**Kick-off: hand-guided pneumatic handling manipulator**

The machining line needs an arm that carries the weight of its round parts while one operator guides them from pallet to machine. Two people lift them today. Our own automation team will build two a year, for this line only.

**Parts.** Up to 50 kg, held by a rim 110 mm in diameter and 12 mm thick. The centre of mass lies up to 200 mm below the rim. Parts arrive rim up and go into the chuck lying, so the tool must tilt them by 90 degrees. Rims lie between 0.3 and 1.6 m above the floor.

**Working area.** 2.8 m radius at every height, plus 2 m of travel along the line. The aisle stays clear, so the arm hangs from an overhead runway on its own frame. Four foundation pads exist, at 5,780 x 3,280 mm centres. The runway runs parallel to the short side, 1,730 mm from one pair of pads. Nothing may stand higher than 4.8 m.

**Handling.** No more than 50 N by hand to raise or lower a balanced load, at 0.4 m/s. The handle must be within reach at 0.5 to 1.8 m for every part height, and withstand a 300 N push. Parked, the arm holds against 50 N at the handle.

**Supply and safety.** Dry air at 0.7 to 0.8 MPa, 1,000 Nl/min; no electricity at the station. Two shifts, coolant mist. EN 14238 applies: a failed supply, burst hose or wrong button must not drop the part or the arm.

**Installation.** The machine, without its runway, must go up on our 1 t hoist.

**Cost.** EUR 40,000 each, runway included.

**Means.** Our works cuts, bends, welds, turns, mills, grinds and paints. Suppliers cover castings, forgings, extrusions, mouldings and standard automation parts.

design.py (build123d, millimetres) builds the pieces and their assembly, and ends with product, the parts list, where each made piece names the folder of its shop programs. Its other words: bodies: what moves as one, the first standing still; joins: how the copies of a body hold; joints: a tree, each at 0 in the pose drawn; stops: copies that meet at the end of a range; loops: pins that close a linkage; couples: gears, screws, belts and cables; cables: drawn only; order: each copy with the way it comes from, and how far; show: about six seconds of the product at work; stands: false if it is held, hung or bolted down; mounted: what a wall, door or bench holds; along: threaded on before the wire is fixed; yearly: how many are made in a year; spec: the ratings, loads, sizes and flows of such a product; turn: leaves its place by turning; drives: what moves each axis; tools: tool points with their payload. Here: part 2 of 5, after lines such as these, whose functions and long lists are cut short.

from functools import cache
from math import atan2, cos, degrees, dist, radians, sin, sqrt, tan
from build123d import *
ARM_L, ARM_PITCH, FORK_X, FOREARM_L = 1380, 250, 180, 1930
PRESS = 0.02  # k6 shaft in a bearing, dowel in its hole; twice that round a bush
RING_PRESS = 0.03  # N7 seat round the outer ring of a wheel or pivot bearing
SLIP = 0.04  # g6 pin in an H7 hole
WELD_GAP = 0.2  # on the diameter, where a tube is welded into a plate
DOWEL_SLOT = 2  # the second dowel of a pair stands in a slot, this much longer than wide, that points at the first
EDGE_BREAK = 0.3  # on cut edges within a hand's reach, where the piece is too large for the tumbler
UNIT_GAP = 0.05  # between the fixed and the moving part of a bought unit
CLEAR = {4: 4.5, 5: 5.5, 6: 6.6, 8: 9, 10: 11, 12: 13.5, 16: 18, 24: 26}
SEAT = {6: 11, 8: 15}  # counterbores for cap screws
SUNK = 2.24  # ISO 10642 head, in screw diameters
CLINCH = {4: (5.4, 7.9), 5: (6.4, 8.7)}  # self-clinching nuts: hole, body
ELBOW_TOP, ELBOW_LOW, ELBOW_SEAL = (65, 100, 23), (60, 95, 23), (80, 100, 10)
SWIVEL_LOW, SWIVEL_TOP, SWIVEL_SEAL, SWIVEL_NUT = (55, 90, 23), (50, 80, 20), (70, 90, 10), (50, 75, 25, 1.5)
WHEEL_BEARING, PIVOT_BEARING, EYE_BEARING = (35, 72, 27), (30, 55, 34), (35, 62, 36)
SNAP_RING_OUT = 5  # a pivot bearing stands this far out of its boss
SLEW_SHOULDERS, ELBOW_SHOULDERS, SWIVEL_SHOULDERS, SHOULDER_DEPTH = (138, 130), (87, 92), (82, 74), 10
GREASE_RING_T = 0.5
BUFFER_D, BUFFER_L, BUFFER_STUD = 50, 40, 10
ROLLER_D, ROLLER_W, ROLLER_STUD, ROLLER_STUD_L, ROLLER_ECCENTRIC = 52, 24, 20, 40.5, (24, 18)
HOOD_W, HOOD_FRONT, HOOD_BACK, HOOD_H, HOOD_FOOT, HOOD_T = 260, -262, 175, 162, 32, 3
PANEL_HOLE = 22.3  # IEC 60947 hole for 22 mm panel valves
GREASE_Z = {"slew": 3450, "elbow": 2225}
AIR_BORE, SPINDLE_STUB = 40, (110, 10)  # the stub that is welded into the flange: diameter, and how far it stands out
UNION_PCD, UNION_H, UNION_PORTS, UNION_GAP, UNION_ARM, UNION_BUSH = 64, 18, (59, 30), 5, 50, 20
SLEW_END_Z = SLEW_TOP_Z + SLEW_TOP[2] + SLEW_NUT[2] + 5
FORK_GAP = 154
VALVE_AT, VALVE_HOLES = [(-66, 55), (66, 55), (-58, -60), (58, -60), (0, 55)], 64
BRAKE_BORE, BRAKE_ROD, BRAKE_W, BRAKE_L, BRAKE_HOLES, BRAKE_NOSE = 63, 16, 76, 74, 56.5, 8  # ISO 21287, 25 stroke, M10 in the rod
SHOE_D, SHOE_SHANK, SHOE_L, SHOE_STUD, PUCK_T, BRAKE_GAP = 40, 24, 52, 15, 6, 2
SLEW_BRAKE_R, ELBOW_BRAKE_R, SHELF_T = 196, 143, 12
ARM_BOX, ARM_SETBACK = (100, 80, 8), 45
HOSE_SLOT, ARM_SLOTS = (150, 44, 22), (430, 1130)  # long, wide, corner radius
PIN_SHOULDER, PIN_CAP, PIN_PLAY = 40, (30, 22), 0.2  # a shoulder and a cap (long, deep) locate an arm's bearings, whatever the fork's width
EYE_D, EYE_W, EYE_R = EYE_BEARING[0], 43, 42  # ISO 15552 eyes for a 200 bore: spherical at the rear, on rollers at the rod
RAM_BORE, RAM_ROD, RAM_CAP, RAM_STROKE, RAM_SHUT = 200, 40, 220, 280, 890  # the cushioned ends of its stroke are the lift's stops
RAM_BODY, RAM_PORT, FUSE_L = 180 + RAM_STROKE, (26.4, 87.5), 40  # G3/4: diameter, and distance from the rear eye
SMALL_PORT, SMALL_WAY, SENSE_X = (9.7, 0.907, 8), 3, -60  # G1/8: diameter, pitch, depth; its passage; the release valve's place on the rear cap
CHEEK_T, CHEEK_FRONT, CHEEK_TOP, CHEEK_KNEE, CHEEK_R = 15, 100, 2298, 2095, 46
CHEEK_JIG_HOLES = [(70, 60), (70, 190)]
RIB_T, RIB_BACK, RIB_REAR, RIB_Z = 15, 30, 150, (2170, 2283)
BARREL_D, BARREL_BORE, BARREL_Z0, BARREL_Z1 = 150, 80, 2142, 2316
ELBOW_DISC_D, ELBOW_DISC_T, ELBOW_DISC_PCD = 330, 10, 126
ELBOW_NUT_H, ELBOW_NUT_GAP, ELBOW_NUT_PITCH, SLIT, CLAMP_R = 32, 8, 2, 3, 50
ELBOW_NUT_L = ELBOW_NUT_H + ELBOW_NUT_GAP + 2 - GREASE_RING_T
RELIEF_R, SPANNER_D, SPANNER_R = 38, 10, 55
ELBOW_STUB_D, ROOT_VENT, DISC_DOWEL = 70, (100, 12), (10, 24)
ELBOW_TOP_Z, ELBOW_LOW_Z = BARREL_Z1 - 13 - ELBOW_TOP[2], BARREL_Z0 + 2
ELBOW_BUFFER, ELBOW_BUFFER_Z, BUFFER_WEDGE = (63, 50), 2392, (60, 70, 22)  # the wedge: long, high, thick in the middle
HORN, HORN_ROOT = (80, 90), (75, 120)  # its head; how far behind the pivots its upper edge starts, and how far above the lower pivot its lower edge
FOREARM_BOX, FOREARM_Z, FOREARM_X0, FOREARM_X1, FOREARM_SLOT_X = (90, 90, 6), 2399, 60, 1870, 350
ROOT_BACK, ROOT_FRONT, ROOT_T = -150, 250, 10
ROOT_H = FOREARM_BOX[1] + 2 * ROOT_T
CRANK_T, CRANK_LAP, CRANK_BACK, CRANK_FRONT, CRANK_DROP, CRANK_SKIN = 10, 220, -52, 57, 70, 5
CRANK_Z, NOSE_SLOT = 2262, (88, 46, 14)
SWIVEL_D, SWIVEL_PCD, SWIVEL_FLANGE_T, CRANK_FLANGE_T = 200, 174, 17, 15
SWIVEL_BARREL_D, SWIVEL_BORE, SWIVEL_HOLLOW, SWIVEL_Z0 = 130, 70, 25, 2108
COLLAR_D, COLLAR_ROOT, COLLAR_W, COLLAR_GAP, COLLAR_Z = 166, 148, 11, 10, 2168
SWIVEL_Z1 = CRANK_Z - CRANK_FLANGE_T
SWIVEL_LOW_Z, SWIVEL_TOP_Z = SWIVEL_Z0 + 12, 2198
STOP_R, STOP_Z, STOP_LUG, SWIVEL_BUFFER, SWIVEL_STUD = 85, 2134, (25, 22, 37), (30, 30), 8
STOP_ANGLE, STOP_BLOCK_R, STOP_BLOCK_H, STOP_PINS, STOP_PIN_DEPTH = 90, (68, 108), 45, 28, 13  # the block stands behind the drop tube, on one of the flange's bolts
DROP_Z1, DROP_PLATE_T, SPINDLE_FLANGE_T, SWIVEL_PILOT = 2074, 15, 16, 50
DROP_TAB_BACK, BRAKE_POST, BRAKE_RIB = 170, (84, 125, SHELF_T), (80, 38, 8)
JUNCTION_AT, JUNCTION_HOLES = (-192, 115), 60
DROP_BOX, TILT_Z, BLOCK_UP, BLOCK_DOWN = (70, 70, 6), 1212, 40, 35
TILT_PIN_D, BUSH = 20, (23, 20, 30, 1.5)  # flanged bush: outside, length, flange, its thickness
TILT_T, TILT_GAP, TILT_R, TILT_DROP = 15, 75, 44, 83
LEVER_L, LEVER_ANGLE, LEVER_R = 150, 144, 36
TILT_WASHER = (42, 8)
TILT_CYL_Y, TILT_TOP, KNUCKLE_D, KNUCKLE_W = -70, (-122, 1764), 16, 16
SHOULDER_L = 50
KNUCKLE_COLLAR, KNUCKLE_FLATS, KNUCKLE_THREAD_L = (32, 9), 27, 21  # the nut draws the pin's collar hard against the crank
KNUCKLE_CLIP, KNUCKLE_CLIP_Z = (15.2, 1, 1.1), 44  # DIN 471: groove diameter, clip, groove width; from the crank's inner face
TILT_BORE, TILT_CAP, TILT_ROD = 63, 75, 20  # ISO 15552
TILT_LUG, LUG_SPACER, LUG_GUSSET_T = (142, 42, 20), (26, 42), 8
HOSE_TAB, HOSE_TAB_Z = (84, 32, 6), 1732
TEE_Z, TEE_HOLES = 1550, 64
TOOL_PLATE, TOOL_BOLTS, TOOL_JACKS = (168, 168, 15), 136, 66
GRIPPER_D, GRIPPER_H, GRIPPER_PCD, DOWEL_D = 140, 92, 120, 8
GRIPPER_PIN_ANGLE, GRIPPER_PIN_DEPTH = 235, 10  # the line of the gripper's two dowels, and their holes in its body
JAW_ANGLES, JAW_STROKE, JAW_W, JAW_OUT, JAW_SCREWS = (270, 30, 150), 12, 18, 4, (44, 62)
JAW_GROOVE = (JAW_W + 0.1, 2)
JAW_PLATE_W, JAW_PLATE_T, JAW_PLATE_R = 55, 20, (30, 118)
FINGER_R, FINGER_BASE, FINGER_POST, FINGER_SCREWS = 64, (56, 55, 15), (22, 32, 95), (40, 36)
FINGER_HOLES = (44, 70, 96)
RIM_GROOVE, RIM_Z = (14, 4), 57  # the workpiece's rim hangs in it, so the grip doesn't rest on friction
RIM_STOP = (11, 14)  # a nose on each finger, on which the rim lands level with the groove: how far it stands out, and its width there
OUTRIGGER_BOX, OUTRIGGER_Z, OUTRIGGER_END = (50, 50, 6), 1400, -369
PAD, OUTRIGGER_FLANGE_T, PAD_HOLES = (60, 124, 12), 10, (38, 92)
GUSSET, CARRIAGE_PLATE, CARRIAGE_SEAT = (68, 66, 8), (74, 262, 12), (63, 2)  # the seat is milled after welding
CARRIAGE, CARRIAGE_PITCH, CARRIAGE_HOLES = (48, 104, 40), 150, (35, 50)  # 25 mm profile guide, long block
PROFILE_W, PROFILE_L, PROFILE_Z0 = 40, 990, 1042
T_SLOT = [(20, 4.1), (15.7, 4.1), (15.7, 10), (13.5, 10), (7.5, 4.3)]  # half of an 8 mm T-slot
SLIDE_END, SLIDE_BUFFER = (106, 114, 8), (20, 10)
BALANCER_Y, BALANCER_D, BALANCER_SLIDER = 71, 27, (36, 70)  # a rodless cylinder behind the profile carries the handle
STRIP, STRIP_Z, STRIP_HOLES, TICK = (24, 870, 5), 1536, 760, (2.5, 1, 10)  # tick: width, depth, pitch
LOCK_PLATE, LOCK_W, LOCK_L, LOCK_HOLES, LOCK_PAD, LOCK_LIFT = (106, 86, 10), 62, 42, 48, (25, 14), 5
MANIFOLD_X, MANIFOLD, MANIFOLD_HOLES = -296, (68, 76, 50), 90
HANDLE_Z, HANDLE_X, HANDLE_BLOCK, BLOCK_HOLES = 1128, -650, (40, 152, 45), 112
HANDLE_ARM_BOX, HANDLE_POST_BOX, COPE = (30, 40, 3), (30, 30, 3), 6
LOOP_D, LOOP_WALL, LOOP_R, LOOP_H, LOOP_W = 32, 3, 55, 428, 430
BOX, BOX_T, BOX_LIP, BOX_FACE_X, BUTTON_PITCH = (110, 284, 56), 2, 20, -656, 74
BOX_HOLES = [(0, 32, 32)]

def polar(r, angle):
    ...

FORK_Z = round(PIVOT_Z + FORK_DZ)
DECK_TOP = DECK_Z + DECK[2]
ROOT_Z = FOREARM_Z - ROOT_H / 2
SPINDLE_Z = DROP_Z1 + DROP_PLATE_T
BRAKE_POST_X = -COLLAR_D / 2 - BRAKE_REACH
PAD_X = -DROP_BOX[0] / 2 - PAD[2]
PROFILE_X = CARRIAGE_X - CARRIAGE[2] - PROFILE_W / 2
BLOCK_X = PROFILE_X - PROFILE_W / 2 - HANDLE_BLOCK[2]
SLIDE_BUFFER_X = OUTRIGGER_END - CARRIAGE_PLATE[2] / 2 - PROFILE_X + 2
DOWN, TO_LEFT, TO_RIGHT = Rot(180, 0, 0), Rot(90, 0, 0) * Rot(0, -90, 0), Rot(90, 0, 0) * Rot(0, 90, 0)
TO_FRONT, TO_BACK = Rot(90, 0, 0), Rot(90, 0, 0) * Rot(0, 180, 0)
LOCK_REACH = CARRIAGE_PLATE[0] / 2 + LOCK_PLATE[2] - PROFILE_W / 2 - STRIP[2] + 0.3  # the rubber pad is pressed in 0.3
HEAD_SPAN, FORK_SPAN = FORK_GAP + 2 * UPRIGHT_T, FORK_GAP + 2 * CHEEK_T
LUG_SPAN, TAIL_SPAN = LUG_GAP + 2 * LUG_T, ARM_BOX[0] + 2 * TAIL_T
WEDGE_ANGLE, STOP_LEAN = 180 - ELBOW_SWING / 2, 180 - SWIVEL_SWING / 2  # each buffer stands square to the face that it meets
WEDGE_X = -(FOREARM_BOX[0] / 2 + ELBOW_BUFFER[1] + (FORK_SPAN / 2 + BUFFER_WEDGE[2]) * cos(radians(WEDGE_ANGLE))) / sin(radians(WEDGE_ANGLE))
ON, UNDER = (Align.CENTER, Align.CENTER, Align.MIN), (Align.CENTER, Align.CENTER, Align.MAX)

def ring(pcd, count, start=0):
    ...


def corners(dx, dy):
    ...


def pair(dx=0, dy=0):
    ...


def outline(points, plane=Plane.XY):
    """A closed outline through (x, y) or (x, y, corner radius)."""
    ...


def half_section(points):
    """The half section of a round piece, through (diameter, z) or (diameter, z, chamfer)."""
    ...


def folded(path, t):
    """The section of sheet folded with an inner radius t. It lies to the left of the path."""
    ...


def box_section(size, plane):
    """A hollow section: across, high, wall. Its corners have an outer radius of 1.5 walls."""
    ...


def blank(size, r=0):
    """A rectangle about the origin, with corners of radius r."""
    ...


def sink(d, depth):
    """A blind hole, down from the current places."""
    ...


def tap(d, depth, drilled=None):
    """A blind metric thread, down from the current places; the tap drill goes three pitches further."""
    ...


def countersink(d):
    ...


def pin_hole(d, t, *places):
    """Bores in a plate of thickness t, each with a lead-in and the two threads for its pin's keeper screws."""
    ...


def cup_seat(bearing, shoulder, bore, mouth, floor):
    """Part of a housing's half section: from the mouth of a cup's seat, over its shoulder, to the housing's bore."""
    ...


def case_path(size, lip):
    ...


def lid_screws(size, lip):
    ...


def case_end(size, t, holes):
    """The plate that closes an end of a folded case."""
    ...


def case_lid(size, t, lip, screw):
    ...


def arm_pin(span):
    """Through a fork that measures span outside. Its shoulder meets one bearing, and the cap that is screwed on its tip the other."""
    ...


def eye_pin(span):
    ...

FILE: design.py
@cache
def make_head_pin():
    return arm_pin(HEAD_SPAN)


@cache
def make_fork_pin():
    return arm_pin(FORK_SPAN)


@cache
def make_lug_pin():
    return eye_pin(LUG_SPAN)


@cache
def make_tail_pin():
    return eye_pin(TAIL_SPAN)


@cache
def make_pin_cap():
    """From its mouth. It slides in the fork's bore, and is screwed down on the pin's tip."""
    (length, depth), d, bore = PIN_CAP, PIN_SHOULDER - SLIP, PIVOT_BEARING[0]
    with BuildPart() as cap:
        revolve(half_section([(bore, 0, 0.5), (d, 0, 0.5), (d, length, 1), (11, length), (11, depth), (bore, depth)]), Axis.Z)
    return cap.part


@cache
def make_tail_spacer():
    h = (ARM_BOX[0] - EYE_BEARING[2]) / 2 - PIN_PLAY  # faced to suit the welded arm
    with BuildPart() as spacer:
        revolve(half_section([(EYE_D + 0.3, 0, 0.5), (45, 0, 0.5), (45, h, 0.5), (EYE_D + 0.3, h, 0.5)]), Axis.Z)
    return spacer.part


# ---- Elbow ----
@cache
def make_cheek():
    """From the lower arm's pivot."""
    front, top = FORK_X + CHEEK_FRONT, CHEEK_TOP - FORK_Z + 2
    back, high = FORK_X + WEDGE_X - HORN[0] / 2, ELBOW_BUFFER_Z - FORK_Z + HORN[1] / 2
    horn = [(-HORN_ROOT[0], top, 40), (back + HORN[0], high, 10), (back, high, 10), (back, high - HORN[1], 30), (-CHEEK_R, HORN_ROOT[1], 100)]
    with BuildPart() as cheek:
        extrude(outline([(-CHEEK_R, -CHEEK_R, 40), (30, -CHEEK_R, 40), (front, CHEEK_KNEE - FORK_Z), (front, top), *horn]), CHEEK_T)
        pin_hole(PIN_SHOULDER, CHEEK_T, (0, 0), (0, ARM_PITCH))
        with Locations(CHEEK_JIG_HOLES):
            Hole(CLEAR[8] / 2)  # tooling holes
    return cheek.part


def barrel_rib(reach):
    """From the elbow's axis."""
    w = FORK_GAP / 2
    with BuildPart() as rib:
        extrude(outline([(RIB_BACK, -w), (reach, -w), (reach, w), (RIB_BACK, w)]), RIB_T)
        Hole(BARREL_D / 2)
    return rib.part


@cache
def make_fork_rib():
    return barrel_rib(CHEEK_FRONT)


@cache
def make_rear_rib():
    """It reaches toward the horns, and braces the cheeks against the buffers' push."""
    return barrel_rib(RIB_REAR)


WEDGE_FACE = Pos(0, 0, BUFFER_WEDGE[2]) * Rot(0, -WEDGE_ANGLE, 0)


@cache
def make_buffer_wedge():
    """From the cheek's face; its thick end lies toward x."""
    long, high, t = BUFFER_WEDGE
    rise = long / 2 * tan(radians(WEDGE_ANGLE))
    with BuildPart() as wedge:
        extrude(outline([(-long / 2, 0), (long / 2, 0), (long / 2, t + rise), (-long / 2, t - rise)], Plane.XZ), high / 2, both=True)
        with Locations(WEDGE_FACE):
            tap(10, BUFFER_STUD + 3)
    return wedge.part


DISC_DOWELS = ring(ELBOW_DISC_PCD, 2, 90)


@cache
def make_elbow_barrel():
    h, low, top = BARREL_Z1 - BARREL_Z0, ELBOW_LOW_Z + ELBOW_LOW[2] - BARREL_Z0, ELBOW_TOP_Z - BARREL_Z0
    seats = cup_seat(ELBOW_TOP, ELBOW_SHOULDERS[1], BARREL_BORE, h, top) + cup_seat(ELBOW_LOW, ELBOW_SHOULDERS[0], BARREL_BORE, 0, low)[::-1]
    with BuildPart() as barrel:
        revolve(half_section([(BARREL_D, 0, 1), (BARREL_D, h, 1), *seats]), Axis.Z)
        with Locations([Pos(0, 0, h) * at for at in ring(ELBOW_DISC_PCD, 6)]):
            tap(8, 14)
        with Locations([Pos(0, 0, h) * at for at in DISC_DOWELS]):
            sink(DISC_DOWEL[0] - PRESS, DISC_DOWEL[1] - ELBOW_DISC_T + 5)
        with Locations(Pos(-BARREL_D / 2, 0, GREASE_Z["elbow"] - BARREL_Z0) * TO_LEFT):
            tap(8, 10, 40)  # grease way
    return barrel.part


@cache
def make_elbow_disc():
    with BuildPart() as disc:
        Cylinder(ELBOW_DISC_D / 2, ELBOW_DISC_T, align=ON)
        Hole(ELBOW_SEAL[0] / 2 + 2)
        with Locations([Pos(0, 0, ELBOW_DISC_T) * at for at in ring(ELBOW_DISC_PCD, 6)]):
            countersink(8)
        with Locations(DISC_DOWELS):
            Hole((DISC_DOWEL[0] + PRESS) / 2)
    return disc.part


@cache
def make_elbow_nut():
    """A slit nut that sets the bearings' preload; a screw across the slit locks it, and a relief opposite lets it close."""
    thread, nose = ELBOW_LOW[0], ELBOW_NUT_L
    with BuildPart() as nut:
        revolve(half_section([(thread, 0, 2), (BARREL_D, 0, 2), (BARREL_D, ELBOW_NUT_H, 1), (74, ELBOW_NUT_H), (74, nose, 0.5), (thread, nose, 2)]), Axis.Z)
        Box(BARREL_D, SLIT, nose, align=(Align.MIN, Align.CENTER, Align.MIN), mode=Mode.SUBTRACT)
        with Locations((-RELIEF_R, 0)):
            Box(BARREL_D, SLIT, nose, align=(Align.MAX, Align.CENTER, Align.MIN), mode=Mode.SUBTRACT)
        with Locations([at * DOWN for at in pair(0, 2 * SPANNER_R)]):
            sink(SPANNER_D, 12)  # for a pin spanner
        with Locations(Pos(CLAMP_R, BARREL_D / 2, ELBOW_NUT_H / 2) * TO_BACK):
            sink(SEAT[8], BARREL_D / 2 - 20)
            sink(CLEAR[8], BARREL_D / 2)
        with Locations(Pos(CLAMP_R, -SLIT / 2, ELBOW_NUT_H / 2) * TO_BACK):
            tap(8, 17)
    return nut.part


ELBOW_THREAD = (BARREL_Z0 - ELBOW_NUT_GAP - ELBOW_NUT_H + 1 - ROOT_Z, ELBOW_LOW_Z + 6 - ROOT_Z)


@cache
def make_elbow_spindle():
    """From the underside of the forearm's root."""
    top, d1, d2 = ELBOW_TOP_Z - ROOT_Z, ELBOW_TOP[0] + PRESS, ELBOW_LOW[0] + PRESS
    end, thread = ELBOW_THREAD
    with BuildPart() as spindle:
        revolve(half_section([
            (0, end), (ELBOW_LOW[0], end, 2), (ELBOW_LOW[0], thread), (d2, thread + 1), (d2, top - 10), (d1, top - 4), (d1, top + ELBOW_TOP[2]),
            (ELBOW_SEAL[0], top + ELBOW_TOP[2], 1), (ELBOW_SEAL[0], 0), (ELBOW_STUB_D, 0), (ELBOW_STUB_D, ROOT_H + 8, 1), (0, ROOT_H + 8)]), Axis.Z)
    return spindle.part


# ---- Forearm ----
@cache
def make_forearm():
    """From the elbow's axis."""
    with BuildPart() as tube:
        extrude(box_section(FOREARM_BOX, Plane.YZ.offset(FOREARM_X0)), FOREARM_X1 - FOREARM_X0)
        with BuildSketch(Plane.XY.offset(-FOREARM_BOX[1] / 2)):
            with Locations((FOREARM_SLOT_X, 0)):
                SlotOverall(*HOSE_SLOT[:2])
        extrude(amount=FOREARM_BOX[2], mode=Mode.SUBTRACT)
    return tube.part


@cache
def make_root_side():
    h = ROOT_H / 2 - 2
    with BuildPart() as side:
        extrude(outline([(ROOT_BACK, -h), (ROOT_FRONT, -h), (ROOT_FRONT, h), (ROOT_BACK, h)]), ROOT_T)
    return side.part


@cache
def make_root_plate():
    w = FOREARM_BOX[0] / 2
    with BuildPart() as plate:
        extrude(outline([(ROOT_BACK, -w), (ROOT_FRONT, -w), (ROOT_FRONT, w), (ROOT_BACK, w)]), ROOT_T)
        Hole((ELBOW_STUB_D + WELD_GAP) / 2)
        with Locations((-ROOT_VENT[0], 0)):
            Hole(ROOT_VENT[1] / 2)  # vent and drain
    return plate.part


@cache
def make_root_end():
    with BuildPart() as end:
        extrude(blank(FOREARM_BOX), ROOT_T)
    return end.part


@cache
def make_elbow_shelf():
    root, w = ELBOW_BRAKE_R - FOREARM_BOX[0] / 2 - ROOT_T, BRAKE_W / 2 + 4
    with BuildPart() as shelf:
        extrude(outline([(-w, -w, 8), (w, -w, 8), (w + 25, root), (-w - 25, root)]), SHELF_T)
        Hole(SHOE_D / 2 + 1)
        with Locations(corners(BRAKE_HOLES, BRAKE_HOLES)):
            Hole(CLEAR[8] / 2)
    return shelf.part


CRANK_TOP, CRANK_LOW = (FOREARM_Z + side * FOREARM_BOX[1] / 2 - CRANK_Z for side in (1, -1))
NOSE_PATH = [(CRANK_FRONT - 2, 0), (CRANK_FRONT - 2, CRANK_TOP - CRANK_DROP), (CRANK_BACK - 4, CRANK_TOP - 1)]
THROAT_PATH = [(CRANK_BACK - 28, CRANK_LOW - 5), (CRANK_BACK + 2, CRANK_LOW - 35), (CRANK_BACK + 2, 0)]
NOSE_KNEE, NOSE_TOP = (Vector(x, 0, z) for x, z in NOSE_PATH[1:])
NOSE_SLOPE = (NOSE_KNEE - NOSE_TOP).normalized()
NOSE_WINDOW = Plane(NOSE_TOP + NOSE_SLOPE * (NOSE_SLOT[0] / 2 + 16), NOSE_SLOPE, NOSE_SLOPE.cross(Vector(0, 1, 0)))


@cache
def make_crank_side():
    """From the middle of the crank's flange."""
    with BuildPart() as side:
        extrude(outline([
            (CRANK_BACK, 0), (CRANK_FRONT, 0), (CRANK_FRONT, CRANK_TOP - CRANK_DROP + 1), (CRANK_BACK - 4, CRANK_TOP + 2), (-CRANK_LAP, CRANK_TOP + 2),
            (-CRANK_LAP, CRANK_LOW - 4), (CRANK_BACK - 32, CRANK_LOW - 4), (CRANK_BACK, CRANK_LOW - 36)]), CRANK_T)
    return side.part


@cache
def make_crank_nose():
    with BuildPart() as nose:
        extrude(folded(NOSE_PATH, CRANK_SKIN), FOREARM_BOX[0] / 2, both=True)
        with BuildSketch(NOSE_WINDOW):
            RectangleRounded(*NOSE_SLOT)  # the hose bundle's way out
        extrude(amount=-CRANK_SKIN, mode=Mode.SUBTRACT)
    return nose.part


@cache
def make_crank_throat():
    with BuildPart() as throat:
        extrude(folded(THROAT_PATH, CRANK_SKIN), FOREARM_BOX[0] / 2, both=True)
    return throat.part


@cache
def make_crank_flange():
    with BuildPart() as flange:
        Cylinder(SWIVEL_D / 2, CRANK_FLANGE_T, align=ON)
        with Locations(ring(SWIVEL_PCD, 6, 30)):
            Hole(CLEAR[10] / 2)
        with Locations(ring(SWIVEL_PCD, 6)):
            Hole(10 / 2)  # M10 for the levelling screws
    return flange.part


# ---- Swivel ----
STOP_REACH = STOP_LUG[0] / 2 + SWIVEL_BUFFER[1]  # from the lug's middle to a buffer's seat, as they meet
STOP_SEATS = [
    Rot(0, 0, side * STOP_LEAN) * Pos(STOP_R, -side * STOP_REACH, STOP_Z - SPINDLE_Z - SPINDLE_FLANGE_T) * turn for side, turn in ((-1, TO_FRONT), (1, TO_BACK))]
STOP_DOWELS = [Pos(SWIVEL_PCD / 2, 0) * at for at in pair(0, STOP_PINS)]


@cache
def make_swivel_housing():
    h, low, top = SWIVEL_Z1 - SWIVEL_Z0, SWIVEL_LOW_Z + SWIVEL_LOW[2] - SWIVEL_Z0, SWIVEL_TOP_Z - SWIVEL_Z0
    collars = [COLLAR_Z - SWIVEL_Z0 + side * (COLLAR_GAP + COLLAR_W) / 2 - COLLAR_W / 2 for side in (-1, 1)]
    neck, groove, recess = SWIVEL_BARREL_D, COLLAR_ROOT, top + SWIVEL_TOP[2] + 2
    seats = cup_seat(SWIVEL_TOP, SWIVEL_SHOULDERS[1], SWIVEL_BORE, recess, top) + cup_seat(SWIVEL_LOW, SWIVEL_SHOULDERS[0], SWIVEL_BORE, 0, low)[::-1]
    with BuildPart() as housing:
        revolve(half_section([
            (neck, 0, 1), (neck, collars[0]), (COLLAR_D, collars[0], EDGE_BREAK), (COLLAR_D, collars[0] + COLLAR_W, EDGE_BREAK), (groove, collars[0] + COLLAR_W),
            (groove, collars[1]), (COLLAR_D, collars[1], EDGE_BREAK), (COLLAR_D, collars[1] + COLLAR_W, EDGE_BREAK), (neck, collars[1] + COLLAR_W), (neck, h - SWIVEL_FLANGE_T),
            (SWIVEL_D, h - SWIVEL_FLANGE_T, EDGE_BREAK), (SWIVEL_D, h, 1), (100, h, 1), (100, recess), *seats]), Axis.Z)
        with Locations([Pos(0, 0, h) * at for at in ring(SWIVEL_PCD, 6, 30)]):
            sink(CLEAR[10], SWIVEL_FLANGE_T)
    return housing.part


@cache
def make_stop_lug():
    """From the housing's barrel."""
    with BuildPart() as lug:
        Box(*STOP_LUG, align=ON)
    return lug.part


def stop_block_half(r):
    """Half the stop block's width at that distance from the swivel's axis."""
    return r * tan(radians(STOP_LEAN)) - STOP_REACH / cos(radians(STOP_LEAN))


@cache
def make_stop_block():
    """From the swivel's axis, on the spindle's flange. One of the flange's bolts holds it down, and two dowels take the blow."""
    half = [(r, stop_block_half(r)) for r in STOP_BLOCK_R]
    with BuildPart() as block:
        extrude(outline(half + [(x, -y) for x, y in half[::-1]]), STOP_BLOCK_H)
        with Locations(Pos(SWIVEL_PCD / 2, 0) * DOWN):
            tap(10, 17)
        with Locations(STOP_DOWELS[0] * DOWN):
            sink(DOWEL_D + PRESS, STOP_PIN_DEPTH)
        with BuildSketch():
            with Locations(STOP_DOWELS[1]):
                SlotCenterToCenter(DOWEL_SLOT, DOWEL_D + SLIP, rotation=90)
        extrude(amount=STOP_PIN_DEPTH, mode=Mode.SUBTRACT)
        with Locations(STOP_SEATS):
            tap(8, SWIVEL_STUD + 3)
    return block.part


SWIVEL_THREAD = (SWIVEL_TOP_Z + SWIVEL_TOP[2] - 5 - SPINDLE_Z, SWIVEL_Z1 - 2 - SPINDLE_Z)


@cache
def make_swivel_spindle():
    """From the face that the drop tube is bolted to; only its flange shows."""
    low, d1, d2, pilot = SWIVEL_LOW_Z - SPINDLE_Z, SWIVEL_LOW[0] + PRESS, SWIVEL_TOP[0] + PRESS, SWIVEL_PILOT - 0.3
    thread, end = SWIVEL_THREAD
    with BuildPart() as spindle:
        revolve(half_section([
            (SWIVEL_HOLLOW, -8), (pilot, -8, 1), (pilot, 0), (SWIVEL_D, 0, 1), (SWIVEL_D, SPINDLE_FLANGE_T, 1), (SWIVEL_SEAL[0], SPINDLE_FLANGE_T), (SWIVEL_SEAL[0], low, 1),
            (d1, low), (d1, low + 28), (d2, low + 34), (d2, thread - 1), (SWIVEL_NUT[0], thread), (SWIVEL_NUT[0], end, 1.5), (SWIVEL_HOLLOW, end)]), Axis.Z)
        with Locations(ring(SWIVEL_PCD, 6, 30)):
            Hole(CLEAR[10] / 2)
        with Locations([Rot(0, 0, STOP_ANGLE) * at for at in STOP_DOWELS]):
            Hole((DOWEL_D - PRESS) / 2)
    return spindle.part


# ---- Drop tube ----
@cache
def make_drop_plate():
    left, front = BRAKE_POST_X - BRAKE_POST[2], -BRAKE_POST[0] / 2
    with BuildPart() as plate:
        Cylinder(SWIVEL_D / 2, DROP_PLATE_T, align=ON)
        extrude(outline([(left, front), (-80, front), (-80, DROP_TAB_BACK, 10), (left, DROP_TAB_BACK, 10)]), DROP_PLATE_T)
        fillet([edge for edge in plate.edges().filter_by(Axis.Z) if abs(dist(tuple(edge.center())[:2], (0, 0)) - SWIVEL_D / 2) < 0.01 and edge.center().X < 0], 5)
        Hole(SWIVEL_PILOT / 2)
        with Locations(ring(SWIVEL_PCD, 6, 30)):
            Hole(CLEAR[10] / 2)
        with Locations(JUNCTION_AT):
            Hole(14)
            with Locations(pair(0, JUNCTION_HOLES)):
                Hole(6 / 2)
    return plate.part


@cache
def make_brake_post():
    """From the brake's axis."""
    w, low = BRAKE_POST[0] / 2, SPINDLE_Z - COLLAR_Z
    with BuildPart() as post:
        extrude(outline([(-w, low), (w, low), (w, low + BRAKE_POST[1], 6), (-w, low + BRAKE_POST[1], 6)]), BRAKE_POST[2])
        with Locations(corners(BRAKE_HOLES, BRAKE_HOLES)):
            Hole(CLEAR[8] / 2)
    return post.part


@cache
def make_brake_rib():
    long, high, t = BRAKE_RIB
    with BuildPart() as rib:
        extrude(outline([(0, 0), (long, 0), (long, 4), (20, high), (0, high)]), t)
    return rib.part


@cache
def make_drop_tube():
    with BuildPart() as tube:
        extrude(box_section(DROP_BOX, Plane.XY), DROP_Z1 - TILT_Z - BLOCK_UP)
        with Locations([Pos(-DROP_BOX[0] / 2, 10, TEE_Z - TILT_Z - BLOCK_UP) * TO_LEFT * at for at in pair(0, TEE_HOLES)]):
            sink(6, DROP_BOX[2])
    return tube.part


@cache
def make_tilt_block():
    with BuildPart() as block:
        with BuildSketch(Plane.XY.offset(-BLOCK_DOWN)):
            RectangleRounded(*DROP_BOX[:2], 3)
        extrude(amount=BLOCK_DOWN + BLOCK_UP)
        with Locations(TO_FRONT):
            Hole(BUSH[0] / 2)
    return block.part


@cache
def make_tilt_lug():
    """From the tilt cylinder's pin."""
    end, top = TILT_LUG[0] - 20, TILT_LUG[1] - 16
    with BuildPart() as lug:
        extrude(outline([(-20, -16, 14), (end, -16), (end, top), (-20, top, 5)]), TILT_LUG[2])
        Hole(KNUCKLE_D / 2)
    return lug.part


@cache
def make_lug_spacer():
    with BuildPart() as spacer:
        extrude(blank(LUG_SPACER), -TILT_CYL_Y - (TILT_LUG[2] + DROP_BOX[1]) / 2)
    return spacer.part


@cache
def make_lug_gusset():
    """From the drop tube's axis; it lies under the lug, across the tube's face."""
    face, front = -DROP_BOX[1] / 2, TILT_CYL_Y - TILT_LUG[2] / 2
    with BuildPart() as gusset:
        extrude(outline([(-70, front), (0, front), (33, face - 5), (33, face), (-35, face), (-70, front + TILT_LUG[2])]), LUG_GUSSET_T)
    return gusset.part


@cache
def make_hose_tab():
    with BuildPart() as tab:
        extrude(blank(HOSE_TAB), HOSE_TAB[2])
        Hole(6 / 2)
    return tab.part


@cache
def make_outrigger_pad():
    with BuildPart() as pad:
        extrude(blank(PAD, 4), PAD[2])
        with Locations(corners(*PAD_HOLES)):
            Hole(8 / 2)
    return pad.part


@cache
def make_outrigger_flange():
    with BuildPart() as flange:
        extrude(blank(PAD, 4), OUTRIGGER_FLANGE_T)
        with Locations(corners(*PAD_HOLES)):
            Hole(CLEAR[8] / 2)
    return flange.part


@cache
def make_outrigger():
    """From its outer end."""
    with BuildPart() as tube:
        extrude(box_section(OUTRIGGER_BOX, Plane.YZ), PAD_X - OUTRIGGER_FLANGE_T - OUTRIGGER_END)
        with Locations([Pos(MANIFOLD_X - OUTRIGGER_END, OUTRIGGER_BOX[0] / 2, 0) * TO_BACK * at for at in pair(MANIFOLD_HOLES)]):
            sink(6, OUTRIGGER_BOX[2])
    return tube.part


@cache
def make_outrigger_gusset():
    with BuildPart() as gusset:
        extrude(outline([(0, 0), (GUSSET[0], 0), (GUSSET[0], 3), (3, GUSSET[1]), (0, GUSSET[1])]), GUSSET[2])
        with Locations((14, 24)):
            Hole(8 / 2)
    return gusset.part


CARRIAGE_SCREWS = [block * at for block in pair(0, CARRIAGE_PITCH) for at in corners(*CARRIAGE_HOLES)]


@cache
def make_carriage_plate():
    with BuildPart() as plate:
        extrude(blank(CARRIAGE_PLATE, 3), CARRIAGE_PLATE[2])
        with Locations((0, 0, CARRIAGE_PLATE[2])):
            Box(CARRIAGE_SEAT[0], CARRIAGE_PLATE[1], CARRIAGE_SEAT[1], align=UNDER, mode=Mode.SUBTRACT)
        with Locations(CARRIAGE_SCREWS):
            Hole(CLEAR[6] / 2)
    return plate.part


@cache
def make_lock_plate():
    """From the lock's axis."""
    right, h = OUTRIGGER_END - PROFILE_X, LOCK_PLATE[1] / 2
    with BuildPart() as plate:
        extrude(outline([(right - LOCK_PLATE[0] - 2, -h, 3), (right, -h), (right, h), (right - LOCK_PLATE[0] - 2, h, 3)]), LOCK_PLATE[2])
        Hole(LOCK_PAD[0] / 2 + 1.5)
        with Locations(corners(LOCK_HOLES, LOCK_HOLES)):
            Hole(6 / 2)
    return plate.part


# ---- Tilt and gripper ----
def tangent(side):
    """The corners of the lever's upper (1) or lower (-1) edge, at its tip."""
    x, y = polar(LEVER_L + LEVER_R, LEVER_ANGLE)
    dx, dy = polar(LEVER_R, LEVER_ANGLE - 90 * side)
    return x + dx, y + dy, LEVER_R - 3


@cache
def make_tilt_crank():
    with BuildPart() as crank:
        extrude(outline([(-TILT_R, -TILT_DROP), (TILT_R, -TILT_DROP), (TILT_R, 32, 35), tangent(1), tangent(-1), (-TILT_R, -26)]), TILT_T)
        Hole(TILT_PIN_D / 2)
        with Locations(polar(LEVER_L, LEVER_ANGLE)):
            Hole(KNUCKLE_D / 2)
    return crank.part


@cache
def make_tilt_cheek():
    with BuildPart() as cheek:
        extrude(outline([(-TILT_R, -TILT_DROP), (TILT_R, -TILT_DROP), (TILT_R, TILT_R, 40), (-TILT_R, TILT_R, 40)]), TILT_T)
        Hole(TILT_PIN_D / 2)
    return cheek.part


@cache
def make_tilt_plate():
    with BuildPart() as plate:
        extrude(blank(TOOL_PLATE, 6), TOOL_PLATE[2])
        with Locations(corners(TOOL_BOLTS, TOOL_BOLTS)):
            Hole(CLEAR[10] / 2)
        with Locations(pair(2 * TOOL_JACKS)):
            Hole(10 / 2)  # M10 for the levelling screws
    return plate.part

GRIPPER_SCREWS = ring(GRIPPER_PCD, 3, JAW_ANGLES[0])
GRIPPER_DOWELS = ring(GRIPPER_PCD, 2, GRIPPER_PIN_ANGLE)


@cache
def make_gripper_plate():
    """One dowel is pressed in. The other stands in the gripper and in the slot, and the tilt plate shuts it in."""
    with BuildPart() as plate:
        extrude(blank(TOOL_PLATE, 6), TOOL_PLATE[2])
        with Locations(corners(TOOL_BOLTS, TOOL_BOLTS)):
            Hole(CLEAR[10] / 2)
        with Locations([Pos(0, 0, TOOL_PLATE[2]) * at for at in GRIPPER_SCREWS]):
            countersink(10)
        with Locations(GRIPPER_DOWELS[0]):
            Hole((DOWEL_D - PRESS) / 2)
        with BuildSketch():
            with Locations(GRIPPER_DOWELS[1]):
                SlotCenterToCenter(DOWEL_SLOT, DOWEL_D + SLIP, rotation=GRIPPER_PIN_ANGLE)
        extrude(amount=TOOL_PLATE[2], mode=Mode.SUBTRACT)
    return plate.part


@cache
def make_tilt_pin():
    end = TILT_GAP / 2 + TILT_T - 0.15
    with BuildPart() as pin:
        revolve(half_section([(0, -end), (TILT_PIN_D - SLIP, -end, 1), (TILT_PIN_D - SLIP, end, 1), (0, end)]), Axis.Z)
        with Locations(Pos(0, 0, end), Pos(0, 0, -end) * DOWN):
            tap(8, 18)
    return pin.part


@cache
def make_knuckle_pin():
    """From the crank's inner face. Its pilot ends 3 short of that face, so the nut clamps the crank."""
    d, (collar, long), (groove, _, wide), clip = KNUCKLE_D - SLIP, KNUCKLE_COLLAR, KNUCKLE_CLIP, KNUCKLE_CLIP_Z
    with BuildPart() as pin:
        revolve(half_section([
            (0, -KNUCKLE_THREAD_L), (12, -KNUCKLE_THREAD_L, 1), (12, 3), (d, 3, 0.5), (d, TILT_T), (collar, TILT_T, 0.5), (collar, TILT_T + long, 0.5), (d, TILT_T + long),
            (d, clip), (groove, clip), (groove, clip + wide), (d, clip + wide), (d, clip + 4, 1), (0, clip + 4)]), Axis.Z)
        with Locations([Pos(0, 0, TILT_T) * at for at in pair(KNUCKLE_FLATS + 10)]):
            Box(10, collar, long, align=ON, mode=Mode.SUBTRACT)  # spanner flats
    return pin.part


@cache
def make_tilt_washer():
    with BuildPart() as washer:
        Cylinder(TILT_WASHER[0] / 2, TILT_WASHER[1], align=ON)
        with Locations((0, 0, TILT_WASHER[1])):
            countersink(8)
    return washer.part


@cache
def make_jaw_plate():
    """From the gripper's axis; the finger's side is up, and a groove underneath takes the jaw."""
    (inner, outer), w = JAW_PLATE_R, JAW_PLATE_W / 2
    with BuildPart() as plate:
        extrude(outline([(inner, -w), (outer, -w, 12), (outer, w, 12), (inner, w)]), JAW_PLATE_T)
        Box(2 * outer, *JAW_GROOVE, align=ON, mode=Mode.SUBTRACT)
        with Locations([(r, 0, JAW_PLATE_T) for r in JAW_SCREWS]):
            CounterBoreHole(CLEAR[8] / 2, SEAT[8] / 2, 9)
        with Locations([Pos(FINGER_R, 0) * at for at in corners(*FINGER_SCREWS)]):
            Hole(6 / 2)
    return plate.part


@cache
def make_finger():
    with BuildPart() as finger:
        extrude(blank(FINGER_BASE), FINGER_BASE[2])
        with BuildSketch(Plane.XY.offset(FINGER_BASE[2])):
            RectangleRounded(*FINGER_POST[:2], 3)
        extrude(amount=FINGER_POST[2])
        (w, h), (out, nose) = (size / 2 for size in FINGER_POST[:2]), RIM_STOP
        half = [(w, h, 3), (-w, h, 3), (-w - out, nose / 2, 3)]
        extrude(outline(half + [(x, -y, r) for x, y, r in half[::-1]], Plane.XY.offset(FINGER_BASE[2])), RIM_Z - RIM_GROOVE[0] / 2 - FINGER_BASE[2])
        with Locations([Pos(0, 0, FINGER_BASE[2]) * at for at in corners(*FINGER_SCREWS)]):
            CounterBoreHole(CLEAR[6] / 2, SEAT[6] / 2, 6.5)
        with Locations([Pos(0, 0, z) * TO_RIGHT for z in FINGER_HOLES]):
            Hole(6 / 2)  # M6 for pads that suit the workpiece
        with Locations(Pos(-FINGER_POST[0] / 2, 0, RIM_Z) * TO_LEFT):
            Box(FINGER_POST[1], *RIM_GROOVE, align=UNDER, mode=Mode.SUBTRACT)
    return finger.part


# ---- Handle ----
def profile_outline():
    """A 40 x 40 section with an 8 mm T-slot in each face."""
    side = [(x, -y) for x, y in T_SLOT] + T_SLOT[::-1] + [(PROFILE_W / 2, PROFILE_W / 2 - 2), (PROFILE_W / 2 - 2, PROFILE_W / 2)]
    return [point for turn in range(4) for x, y in side for point in [[(x, y), (-y, x), (-x, -y), (y, -x)][turn]]]


@cache
def make_slide_profile():
    with BuildPart() as profile:
        extrude(outline(profile_outline()), PROFILE_L)
        Hole(6.8 / 2)
        with Locations(Pos(0, 0, PROFILE_L), DOWN):
            sink(8, 22)
    return profile.part


@cache
def make_slide_end():
    left, front = -PROFILE_W / 2 - 8, -PROFILE_W / 2 - 5
    right, back = left + SLIDE_END[0], front + SLIDE_END[1]
    with BuildPart() as end:
        extrude(outline([(left, front, 4), (right, front, 4), (right, -front - 10, 4), (20, back, 8), (-20, back, 8), (left, -front)]), SLIDE_END[2])
        with Locations((SLIDE_BUFFER_X, 0)):
            Hole(6 / 2)  # M6 for the buffer
        with Locations((0, 0), (0, BALANCER_Y)):
            Hole(CLEAR[8] / 2)
    return end.part


TICKS = [(k - 42) * TICK[2] for k in range(85) if abs(abs(k - 42) * TICK[2] - STRIP_HOLES / 2) > 5]


@cache
def make_scale_strip():
    with BuildPart() as strip:
        extrude(blank(STRIP), STRIP[2])
        with Locations([(0, y, STRIP[2]) for y in TICKS]):
            Box(STRIP[0], TICK[0], TICK[1], align=UNDER, mode=Mode.SUBTRACT)
        with Locations([Pos(0, 0, STRIP[2]) * at for at in pair(0, STRIP_HOLES)]):
            countersink(5)
    return strip.part


@cache
def make_handle_block():
    with BuildPart() as block:
        extrude(blank(HANDLE_BLOCK), HANDLE_BLOCK[2])
        with Locations([Pos(0, 0, HANDLE_BLOCK[2]) * at for at in pair(0, BLOCK_HOLES)]):
            CounterBoreHole(CLEAR[8] / 2, SEAT[8] / 2, 16)
    return block.part


@cache
def make_handle_arm():
    with BuildPart() as arm:
        extrude(box_section(HANDLE_ARM_BOX, Plane.YZ), BLOCK_X - HANDLE_X - HANDLE_POST_BOX[0] / 2)
    return arm.part


@cache
def make_handle_post():
    """It lies along x; its ends are coped to the loop."""
    with BuildPart() as post:
        extrude(box_section(HANDLE_POST_BOX, Plane.YZ), (LOOP_H - LOOP_D) / 2 + COPE, both=True)
        with Locations(pair(LOOP_H)):
            Hole(LOOP_D / 2)
        with Locations([at * TO_FRONT for at in pair(BLOCK_HOLES)]):
            Hole(CLEAR[12] / 2)  # the driver's way to the block's screws
    return post.part


@cache
def make_handle_loop():
    """Half of the loop."""
    with BuildPart() as loop:
        with BuildLine():
            FilletPolyline((0, -LOOP_H / 2), (LOOP_W / 2, -LOOP_H / 2), (LOOP_W / 2, LOOP_H / 2), (0, LOOP_H / 2), radius=LOOP_R)
        with BuildSketch(Plane((0, -LOOP_H / 2, 0), z_dir=(1, 0, 0))):
            Circle(LOOP_D / 2)
            Circle(LOOP_D / 2 - LOOP_WALL, mode=Mode.SUBTRACT)
        sweep()
    return loop.part


BUTTONS = [Pos(0, k * BUTTON_PITCH) for k in (1.5, 0.5, -0.5, -1.5)]  # they face the operator; the two for grip and release lie 260 apart


@cache
def make_control_box():
    """Its button face lies on z = 0, its opening looks along z."""
    with BuildPart() as box:
        extrude(folded(case_path(BOX, BOX_LIP), BOX_T), BOX[1] / 2 - BOX_T, both=True)
        with Locations([Pos(0, 0, BOX[2]) * at for at in lid_screws(BOX, BOX_LIP)]):
            sink(CLINCH[4][0], BOX_T)
        with Locations(BUTTONS):
            Hole(PANEL_HOLE / 2)
    return box.part


@cache
def make_box_end():
    return case_end(BOX, BOX_T, BOX_HOLES)


@cache
def make_box_lid():
    return case_lid(BOX, BOX_T, BOX_LIP, 4)


# ---- Standard parts ----
CAP_HEAD = {4: (7, 3), 5: (8.5, 4), 6: (10, 5), 8: (13, 6), 10: (16, 8), 12: (18, 10)}  # ISO 4762: head, key
HEXAGON = {8: (13, 5.3, 6.8), 10: (16, 6.4, 8.4), 12: (18, 7.5, 10.8), 16: (24, 10, 14.8), 20: (30, 12.5, 18), 22: (28, 0, 5), 24: (36, 15, 21.5)}  # flats, bolt head, nut
WASHER = {12: (13, 24, 2.5), 16: (17, 30, 3), 24: (25, 44, 4)}


def hexagon(flats, z=0):
    with BuildSketch(Plane.XY.offset(z)) as sketch:
        RegularPolygon(flats / 2, 6, major_radius=False)
    return sketch.sketch


@cache
def make_ring(bore, outside, height):
    """A plain ring on z = 0: a washer, spacer, seal or pad."""
    with BuildPart() as part:
        Cylinder(outside / 2, height, align=ON)
        if bore:
            Hole(bore / 2)
    return part.part


@cache
def make_circlip(bore, outside, t):
    with BuildPart() as clip:
        Cylinder(outside / 2, t, align=ON)
        Hole(bore / 2)
        Box(outside, bore / 5, t, align=(Align.MIN, Align.CENTER, Align.MIN), mode=Mode.SUBTRACT)
    return clip.part


@cache
def make_cap_screw(d, length):
    head, key = CAP_HEAD[d]
    with BuildPart() as screw:
        revolve(half_section([(0, -length), (d, -length, 0.6), (d, 0), (head, 0), (head, d, d / 10), (0, d)]), Axis.Z)
        extrude(hexagon(key, d), -0.55 * d, mode=Mode.SUBTRACT)
    return screw.part


@cache
def make_sunk_screw(d, length):
    with BuildPart() as screw:
        revolve(half_section([(0, -length), (d, -length, d / 10), (d, -(SUNK - 1) * d / 2), (SUNK * d, 0), (0, 0)]), Axis.Z)
        extrude(hexagon(0.6 * d), -0.44 * d, mode=Mode.SUBTRACT)
    return screw.part


@cache
def make_button_screw(d, length):
    with BuildPart() as screw:
        revolve(half_section([(0, -length), (d, -length, 0.5), (d, 0), (1.9 * d, 0), (1.9 * d, 0.08 * d), (1.7 * d, 0.22 * d), (0.8 * d, 0.55 * d), (0, 0.55 * d)]), Axis.Z)
        extrude(hexagon(0.6 * d, 0.55 * d), -0.35 * d, mode=Mode.SUBTRACT)
    return screw.part


@cache
def make_set_screw(d, length):
    with BuildPart() as screw:
        revolve(half_section([(0, -length), (d, -length, 0.6), (d, 0), (0, 0)]), Axis.Z)
        extrude(hexagon(d / 2), -d, mode=Mode.SUBTRACT)
    return screw.part


@cache
def make_bolt(d, length):
    with BuildPart() as bolt:
        revolve(half_section([(0, -length), (d, -length, 0.6), (d, 0), (0, 0)]), Axis.Z)
        extrude(hexagon(HEXAGON[d][0]), HEXAGON[d][1])
    return bolt.part


@cache
def make_nut(d, height=None):
    with BuildPart() as nut:
        extrude(hexagon(HEXAGON[d][0]), height or HEXAGON[d][2])
        Hole(d / 2)
    return nut.part


@cache
def make_nyloc():
    """ISO 7040 M12."""
    flats, _, height = HEXAGON[12]
    with BuildPart() as nut:
        extrude(hexagon(flats), height)
        revolve(half_section([(0, height), (16.9, height), (16.9, 14.4, 1.2), (0, 14.4)]), Axis.Z)
        Hole(12 / 2)
    return nut.part


@cache
def make_clinch_nut(d):
    """On the sheet's far face, with its shank in the hole."""
    shank, body = CLINCH[d]
    with BuildPart() as nut:
        revolve(half_section([(d, -0.9), (shank, -0.9), (shank, 0), (body, 0), (body, 2), (d, 2)]), Axis.Z)
    return nut.part


@cache
def make_shoulder_screw():
    """ISO 7379, 16 with M12."""
    with BuildPart() as screw:
        d, length = KNUCKLE_D - SLIP, SHOULDER_L
        revolve(half_section([(0, -length - 18), (12, -length - 18, 1), (12, -length), (d, -length), (d, 0), (24, 0), (24, 11, 1), (0, 11)]), Axis.Z)
        extrude(hexagon(8, 11), -6, mode=Mode.SUBTRACT)
    return screw.part


@cache
def make_dowel(d, length):
    with BuildPart() as dowel:
        revolve(half_section([(0, 0), (d, 0, d / 10), (d, length, d / 10), (0, length)]), Axis.Z)
    return dowel.part


@cache
def make_t_nut(d):
    """For an 8 mm slot; it bears on z = 0."""
    with BuildPart() as nut:
        extrude(outline([(-8, 0), (8, 0), (8, -2.5), (4.6, -6.5), (-4.6, -6.5), (-8, -2.5)], Plane.XZ), 10, both=True)
        Hole(d / 2)
    return nut.part


@cache
def make_lock_nut(size):
    d, outside, height, _ = size
    with BuildPart() as nut:
        revolve(half_section([(d, 0), (d + 14, 0), (d + 14, 4), (outside, 7), (outside, height, 1), (d, height)]), Axis.Z)
        with PolarLocations(outside / 2, 4):
            Box(7, 8, height, align=ON, mode=Mode.SUBTRACT)
    return nut.part


@cache
def make_grease_nipple():
    with BuildPart() as nipple:
        revolve(half_section([(0, -6), (8, -6, 0.5), (8, 0.5), (5, 0.5), (5, 9), (6.5, 10), (6.5, 13, 1.5), (0, 13)]), Axis.Z)
        extrude(hexagon(9), 5)
    return nipple.part


# ---- Bearings ----
def raceway(size):
    """The diameters, at the cup's back and at its front, of the cone on which the rollers run, and the cup's width."""
    d, outside, width = size
    return d + 0.62 * (outside - d), d + 0.88 * (outside - d), 0.76 * width


@cache
def make_cup(size):
    """A tapered roller bearing's outer ring; its back lies on z = 0."""
    small, large, width = raceway(size)
    with BuildPart() as cup:
        revolve(half_section([(small, 0), (size[1], 0, 0.8), (size[1], width), (large, width)]), Axis.Z)
    return cup.part


@cache
def make_cone(size):
    """The inner ring with its rollers and cage."""
    small, large, width = raceway(size)
    rib = (size[0] + size[1]) / 2
    with BuildPart() as cone:
        revolve(half_section([
            (size[0], 1), (small + (large - small) / width - UNIT_GAP, 1), (large - UNIT_GAP, width), (rib, width + 2), (rib, size[2]), (size[0], size[2], 0.8)]), Axis.Z)
    return cone.part


@cache
def make_grease_ring(size):
    """Clamped on a cone's back; its rim runs on the cup's face."""
    (d, outside, width), lip, t = size, raceway(size)[2] + UNIT_GAP, GREASE_RING_T
    with BuildPart() as part:
        revolve(half_section([(d + 0.1, width), (outside - 3, width), (outside - 3, lip), (outside - 2, lip), (outside - 2, width + t), (d + 0.1, width + t)]), Axis.Z)
    return part.part


def rows(size, gap, inset=0):
    """The line between a double-row bearing's rings, upward: the inner ring carries both rows of balls or rollers."""
    race, row = (size[0] + size[1]) / 2 - 3 + gap, (size[0] + size[1]) / 2 + 7 + gap
    return [(race, inset), (race, 4 - gap), (row, 4 - gap), (row, size[2] - 4 + gap), (race, size[2] - 4 + gap), (race, size[2] - inset)]


@cache
def make_inner_ring(size):
    with BuildPart() as part:
        revolve(half_section([(size[0], 0, 0.5), *rows(size, 0), (size[0], size[2], 0.5)]), Axis.Z)
    return part.part


@cache
def make_outer_ring(size, snap_ring=False):
    """A roller bearing's is 1 narrower than its inner ring."""
    outside, z, inset = size[1], size[2] - SNAP_RING_OUT, 0.5 * (size != WHEEL_BEARING)
    snap = [(outside, z), (outside + 6, z), (outside + 6, z + 2), (outside, z + 2)] if snap_ring else []
    with BuildPart() as part:
        revolve(half_section([(outside, inset, 0.5), *snap, (outside, size[2] - inset, 0.5), *rows(size, UNIT_GAP, inset)[::-1]]), Axis.Z)
    return part.part


@cache
def make_tilt_bush():
    with BuildPart() as bush:
        outside, length, flange, t = BUSH
        revolve(half_section([(TILT_PIN_D, t - length), (outside + 2 * PRESS, t - length, 0.5), (outside + 2 * PRESS, 0), (flange, 0), (flange, t), (TILT_PIN_D, t, 0.5)]), Axis.Z)
    return bush.part


@cache
def make_roller_stud():
    collar, length = ROLLER_ECCENTRIC[0] - PRESS, ROLLER_ECCENTRIC[1]  # the collar's 1 of throw isn't drawn
    with BuildPart() as stud:
        revolve(half_section([
            (0, -ROLLER_STUD_L), (ROLLER_STUD, -ROLLER_STUD_L, 1), (ROLLER_STUD, -length), (collar, -length, 0.5), (collar, 0), (36, 0), (36, 2), (26, 2), (26, ROLLER_W),
            (36, ROLLER_W), (36, ROLLER_W + 2), (0, ROLLER_W + 2)]), Axis.Z)
        extrude(hexagon(10, ROLLER_W + 2), -6, mode=Mode.SUBTRACT)
    return stud.part


@cache
def make_roller():
    with BuildPart() as roller:
        low, top = 2 + UNIT_GAP, ROLLER_W - UNIT_GAP
        revolve(half_section([(26 + UNIT_GAP, low), (ROLLER_D, low, 1), (ROLLER_D, top, 1), (26 + UNIT_GAP, top)]), Axis.Z)
    return roller.part


@cache
def make_buffer(d, length, stud, stud_length):
    with BuildPart() as buffer:
        revolve(half_section([(0, -stud_length), (stud, -stud_length), (stud, 0), (d, 0), (0.88 * d, length, d / 12), (0, length)]), Axis.Z)
    return buffer.part


@cache
def make_swivel_puck():
    """Its face is hollowed to the swivel's collars."""
    with BuildPart() as puck:
        Cylinder((SHOE_D - 1) / 2, PUCK_T + 1.5, align=ON)
        with Locations(Pos(0, 0, PUCK_T + COLLAR_D / 2) * TO_FRONT):
            Hole(COLLAR_D / 2, SHOE_D)
    return puck.part


# ---- Air ----
UNION_TOP = DECK_TOP + HOOD_H - SLEW_END_Z - UNION_GAP


@cache
def make_union_rotor():
    with BuildPart() as rotor:
        revolve(half_section([
            (13, -8), (AIR_BORE - 0.2, -8, 1), (AIR_BORE - 0.2, 0), (80, 0), (80, 10), (30, 10), (30, 40), (36, 40), (36, 50), (13, 50)]), Axis.Z)
        with Locations(ring(UNION_PCD, 3)):
            Hole(CLEAR[6] / 2)
    return rotor.part


@cache
def make_union_housing():
    """It rides on its rotor; the pin on its arm only keeps it from turning. The travel brake's passage isn't drawn."""
    g, port = UNIT_GAP, UNION_PORTS[0]
    with BuildPart() as housing:
        revolve(half_section([
            (30 + g, UNION_H), (50, UNION_H, 2), (50, UNION_TOP), (0, UNION_TOP), (0, port + 8),
            (13, port + 8), (13, 50 + g), (36 + g, 50 + g), (36 + g, 40 - g), (30 + g, 40 - g)]), Axis.Z)
        with Locations((0, 0, UNION_TOP)):
            Box(16, UNION_ARM + 8, 4, align=(Align.CENTER, Align.MIN, Align.MAX))
        with Locations((0, UNION_ARM, UNION_TOP)):
            Cylinder(5, UNION_GAP + 12, align=ON)
        with Locations(Pos(0, -25, port) * TO_FRONT):
            sink(12, 25)
    return housing.part


@cache
def make_inlet():
    """A bulkhead quick coupling; the panel's face is z = 0."""
    with BuildPart() as inlet:
        revolve(half_section([(0, -24), (19, -24, 1), (19, -14), (22, -14), (22, 0), (24, 0), (24, 40, 2), (0, 40)]), Axis.Z)
        extrude(hexagon(27), 8)
        Hole(12 / 2)
    return inlet.part


@cache
def make_panel_valve(head_d, head_h):
    """A 22 mm air valve, put through its panel from the front; the panel's face is z = 0."""
    with BuildPart() as valve:
        revolve(half_section([
            (0, -36), (19, -36, 1), (19, -14), (22, -14), (22, 0), (29, 0), (29, 7, 1), (20, 7), (20, 9), (head_d, 9), (head_d, head_h, 2), (0, head_h)]), Axis.Z)
    return valve.part


RAM_PORTS = [Pos(0, -RAM_CAP / 2, -z) * TO_FRONT for z in (RAM_PORT[1], RAM_PORT[1] + RAM_BODY - 55)]
RAM_SENSE = Pos(SENSE_X, 0) * RAM_PORTS[0]
STROKE_SEAT = Pos(-RAM_CAP / 2, 0, -RAM_PORT[1]) * TO_LEFT * Rot(0, 0, 90)
STROKE_SCREWS = [STROKE_SEAT * at for at in pair(0, VALVE_HOLES)]


@cache
def make_ram():
    """ISO 15552 tie-rod cylinder with a rear eye."""
    back, cap, front = -60, 55, -60 - RAM_BODY
    with BuildPart() as ram:
        with Locations(TO_FRONT):
            Cylinder(EYE_R, EYE_W)
        with Locations((0, 0, back)):
            Box(70, EYE_W - 8, -back, align=ON)
        for z in (back - cap, front):
            with BuildSketch(Plane.XY.offset(z)):
                RectangleRounded(RAM_CAP, RAM_CAP, 22)
            extrude(amount=cap)
        with Locations((0, 0, front + cap)):
            Cylinder(RAM_BORE / 2 + 5, back - front - 2 * cap, align=ON)
            with Locations(corners(175, 175)):
                Cylinder(8, back - front - 2 * cap, align=ON)
        with Locations((0, 0, front)):
            Cylinder(37.5, 50, align=UNDER)
        with Locations((0, 0, back - cap)):
            sink(RAM_BORE, back - front - 2 * cap)
            sink(RAM_ROD + UNIT_GAP, -front)
        with Locations(TO_FRONT):
            Hole(EYE_D / 2)
        with Locations(RAM_PORTS):
            sink(RAM_PORT[0], 16)
        with Locations(RAM_SENSE):
            sink(SMALL_PORT[0], SMALL_PORT[2])
        for port, d, turn in ((RAM_PORTS[0], 16, -90), (RAM_PORTS[1], 16, 90), (RAM_SENSE, SMALL_WAY, -90)):
            with Locations(port):
                sink(d, 50 + d)  # each port's passage runs in through the cap, and then along it into the bore
            with Locations(port * Pos(0, 0, -50) * Rot(turn, 0, 0)):
                sink(d - 1, cap)
        with Locations(STROKE_SCREWS):
            sink(5, 15)
    return ram.part


@cache
def make_ram_rod():
    """Piston, rod and rod eye, from the eye."""
    top, piston = RAM_SHUT - 115, RAM_BODY - 110 - RAM_STROKE
    with BuildPart() as rod:
        revolve(half_section([
            (0, 33), (30, 33), (40, 50), (40, 70), (56, 80), (56, 125), (RAM_ROD, 125), (RAM_ROD, top - piston), (RAM_BORE - UNIT_GAP, top - piston), (RAM_BORE - UNIT_GAP, top), (0, top)]), Axis.Z)
        extrude(hexagon(55, 125), 18)
        with Locations(TO_FRONT):
            Cylinder(EYE_R, EYE_BEARING[2] - 1)
            Hole((EYE_BEARING[1] - RING_PRESS) / 2)
    return rod.part


@cache
def make_air_fuse():
    with BuildPart() as fuse:
        revolve(half_section([(0, -12), (RAM_PORT[0], -12, 1), (RAM_PORT[0], 0), (0, 0)]), Axis.Z)
        extrude(hexagon(36), FUSE_L)
        with Locations((0, 0, FUSE_L)):
            sink(RAM_PORT[0], 16)
    return fuse.part


@cache
def make_silencer():
    with BuildPart() as silencer:
        revolve(half_section([(0, -12), (RAM_PORT[0], -12, 1), (RAM_PORT[0], 0), (30, 0), (24, 30, 2), (0, 30)]), Axis.Z)
        extrude(hexagon(32), 7)
    return silencer.part


@cache
def make_lock_valve():
    with BuildPart() as valve:
        revolve(half_section([(0, -12), (RAM_PORT[0], -12, 1), (RAM_PORT[0], 0), (38, 0), (38, 52, 2), (0, 52)]), Axis.Z)
        with Locations(Pos(0, 0, 28) * TO_FRONT):
            Cylinder(14, 32, align=ON)
    return valve.part


def compact_cylinder(bore, w, length, holes, rod, room, mouth):
    """From its back, with that much room for the piston; mouth is the thread or counterbore at both ends of its fixing holes."""
    with BuildPart() as barrel:
        extrude(outline([(x * w / 2, y * w / 2, 7) for x, y in ((-1, -1), (1, -1), (1, 1), (-1, 1))]), length)
        with PolarLocations(w / 2, 4):
            with Locations((0, -w / 7), (0, w / 7)):
                Box(7, 5, length, align=ON, mode=Mode.SUBTRACT)  # sensor grooves
        with Locations((0, 0, length - 12)):
            sink(bore, room)
        with Locations((0, 0, length)):
            sink(rod + UNIT_GAP, 12)
        with Locations(corners(holes, holes)):
            Hole(CLEAR[6] / 2)
            with Locations(DOWN, Pos(0, 0, length)):
                sink(*mouth)
    return barrel.part


@cache
def make_brake_cylinder():
    return compact_cylinder(BRAKE_BORE, BRAKE_W, BRAKE_L, BRAKE_HOLES, BRAKE_ROD, BRAKE_L - 22, (8, 16))


@cache
def make_brake_rod():
    nose, piston = BRAKE_L + BRAKE_NOSE, BRAKE_BORE - UNIT_GAP
    with BuildPart() as rod:
        revolve(half_section([(0, 10), (piston, 10), (piston, 37), (BRAKE_ROD, 37), (BRAKE_ROD, nose), (10, nose), (10, nose - 18), (0, nose - 18)]), Axis.Z)
    return rod.part


@cache
def make_lock_cylinder():
    return compact_cylinder(50, LOCK_W, LOCK_L, LOCK_HOLES, 16, 10 + 2 * LOCK_LIFT, (10.5, 6.5))


@cache
def make_lock_rod():
    """As it stands with the slide locked: at mid stroke, so that the pad takes the whole force as it wears."""
    nose, piston, face = LOCK_L + LOCK_REACH - LOCK_PAD[1], 50 - UNIT_GAP, LOCK_L - 12 - LOCK_LIFT
    with BuildPart() as rod:
        revolve(half_section([(0, face - 10), (piston, face - 10), (piston, face), (16, face), (16, nose), (8, nose), (8, nose + 8, 0.5), (0, nose + 8)]), Axis.Z)
    return rod.part


@cache
def make_lock_pad():
    with BuildPart() as pad:
        Cylinder(LOCK_PAD[0] / 2, LOCK_PAD[1], align=ON)
        with Locations(DOWN):
            sink(8, 10)
    return pad.part


TILT_BACK, TILT_FRONT = -62, -322  # the ends of the tilt cylinder's tube, from its rear pin


@cache
def make_tilt_tube():
    with BuildPart() as tube:
        with BuildSketch(Plane.XY.offset(TILT_FRONT)):
            RectangleRounded(TILT_CAP - 5, TILT_CAP - 5, 14)
            with Locations(corners(56.5, 56.5)):
                Circle(8)
            Circle(TILT_BORE / 2, mode=Mode.SUBTRACT)
        extrude(amount=TILT_BACK - TILT_FRONT)
    return tube.part


@cache
def make_tilt_rear_cap():
    with BuildPart() as cap:
        with BuildSketch(Plane.XY.offset(TILT_BACK)):
            RectangleRounded(TILT_CAP, TILT_CAP, 6)
        extrude(amount=38)
        extrude(outline([(-16, -25), (16, -25), (16, 16, 15), (-16, 16, 15)], Plane.XZ), SHOULDER_L / 2 - 0.2, both=True)
        with Locations((0, 0, -24)):
            Box(40, TILT_LUG[2] + 1, 50, align=ON, mode=Mode.SUBTRACT)
        with Locations(TO_FRONT):
            Hole(KNUCKLE_D / 2)
    return cap.part


@cache
def make_tilt_front_cap():
    with BuildPart() as cap:
        with BuildSketch(Plane.XY.offset(TILT_FRONT)):
            RectangleRounded(TILT_CAP, TILT_CAP, 6)
        extrude(amount=-30)
        with Locations((0, 0, TILT_FRONT - 30)):
            Cylinder(18, 18, align=UNDER)
            Hole((TILT_ROD + UNIT_GAP) / 2)
    return cap.part
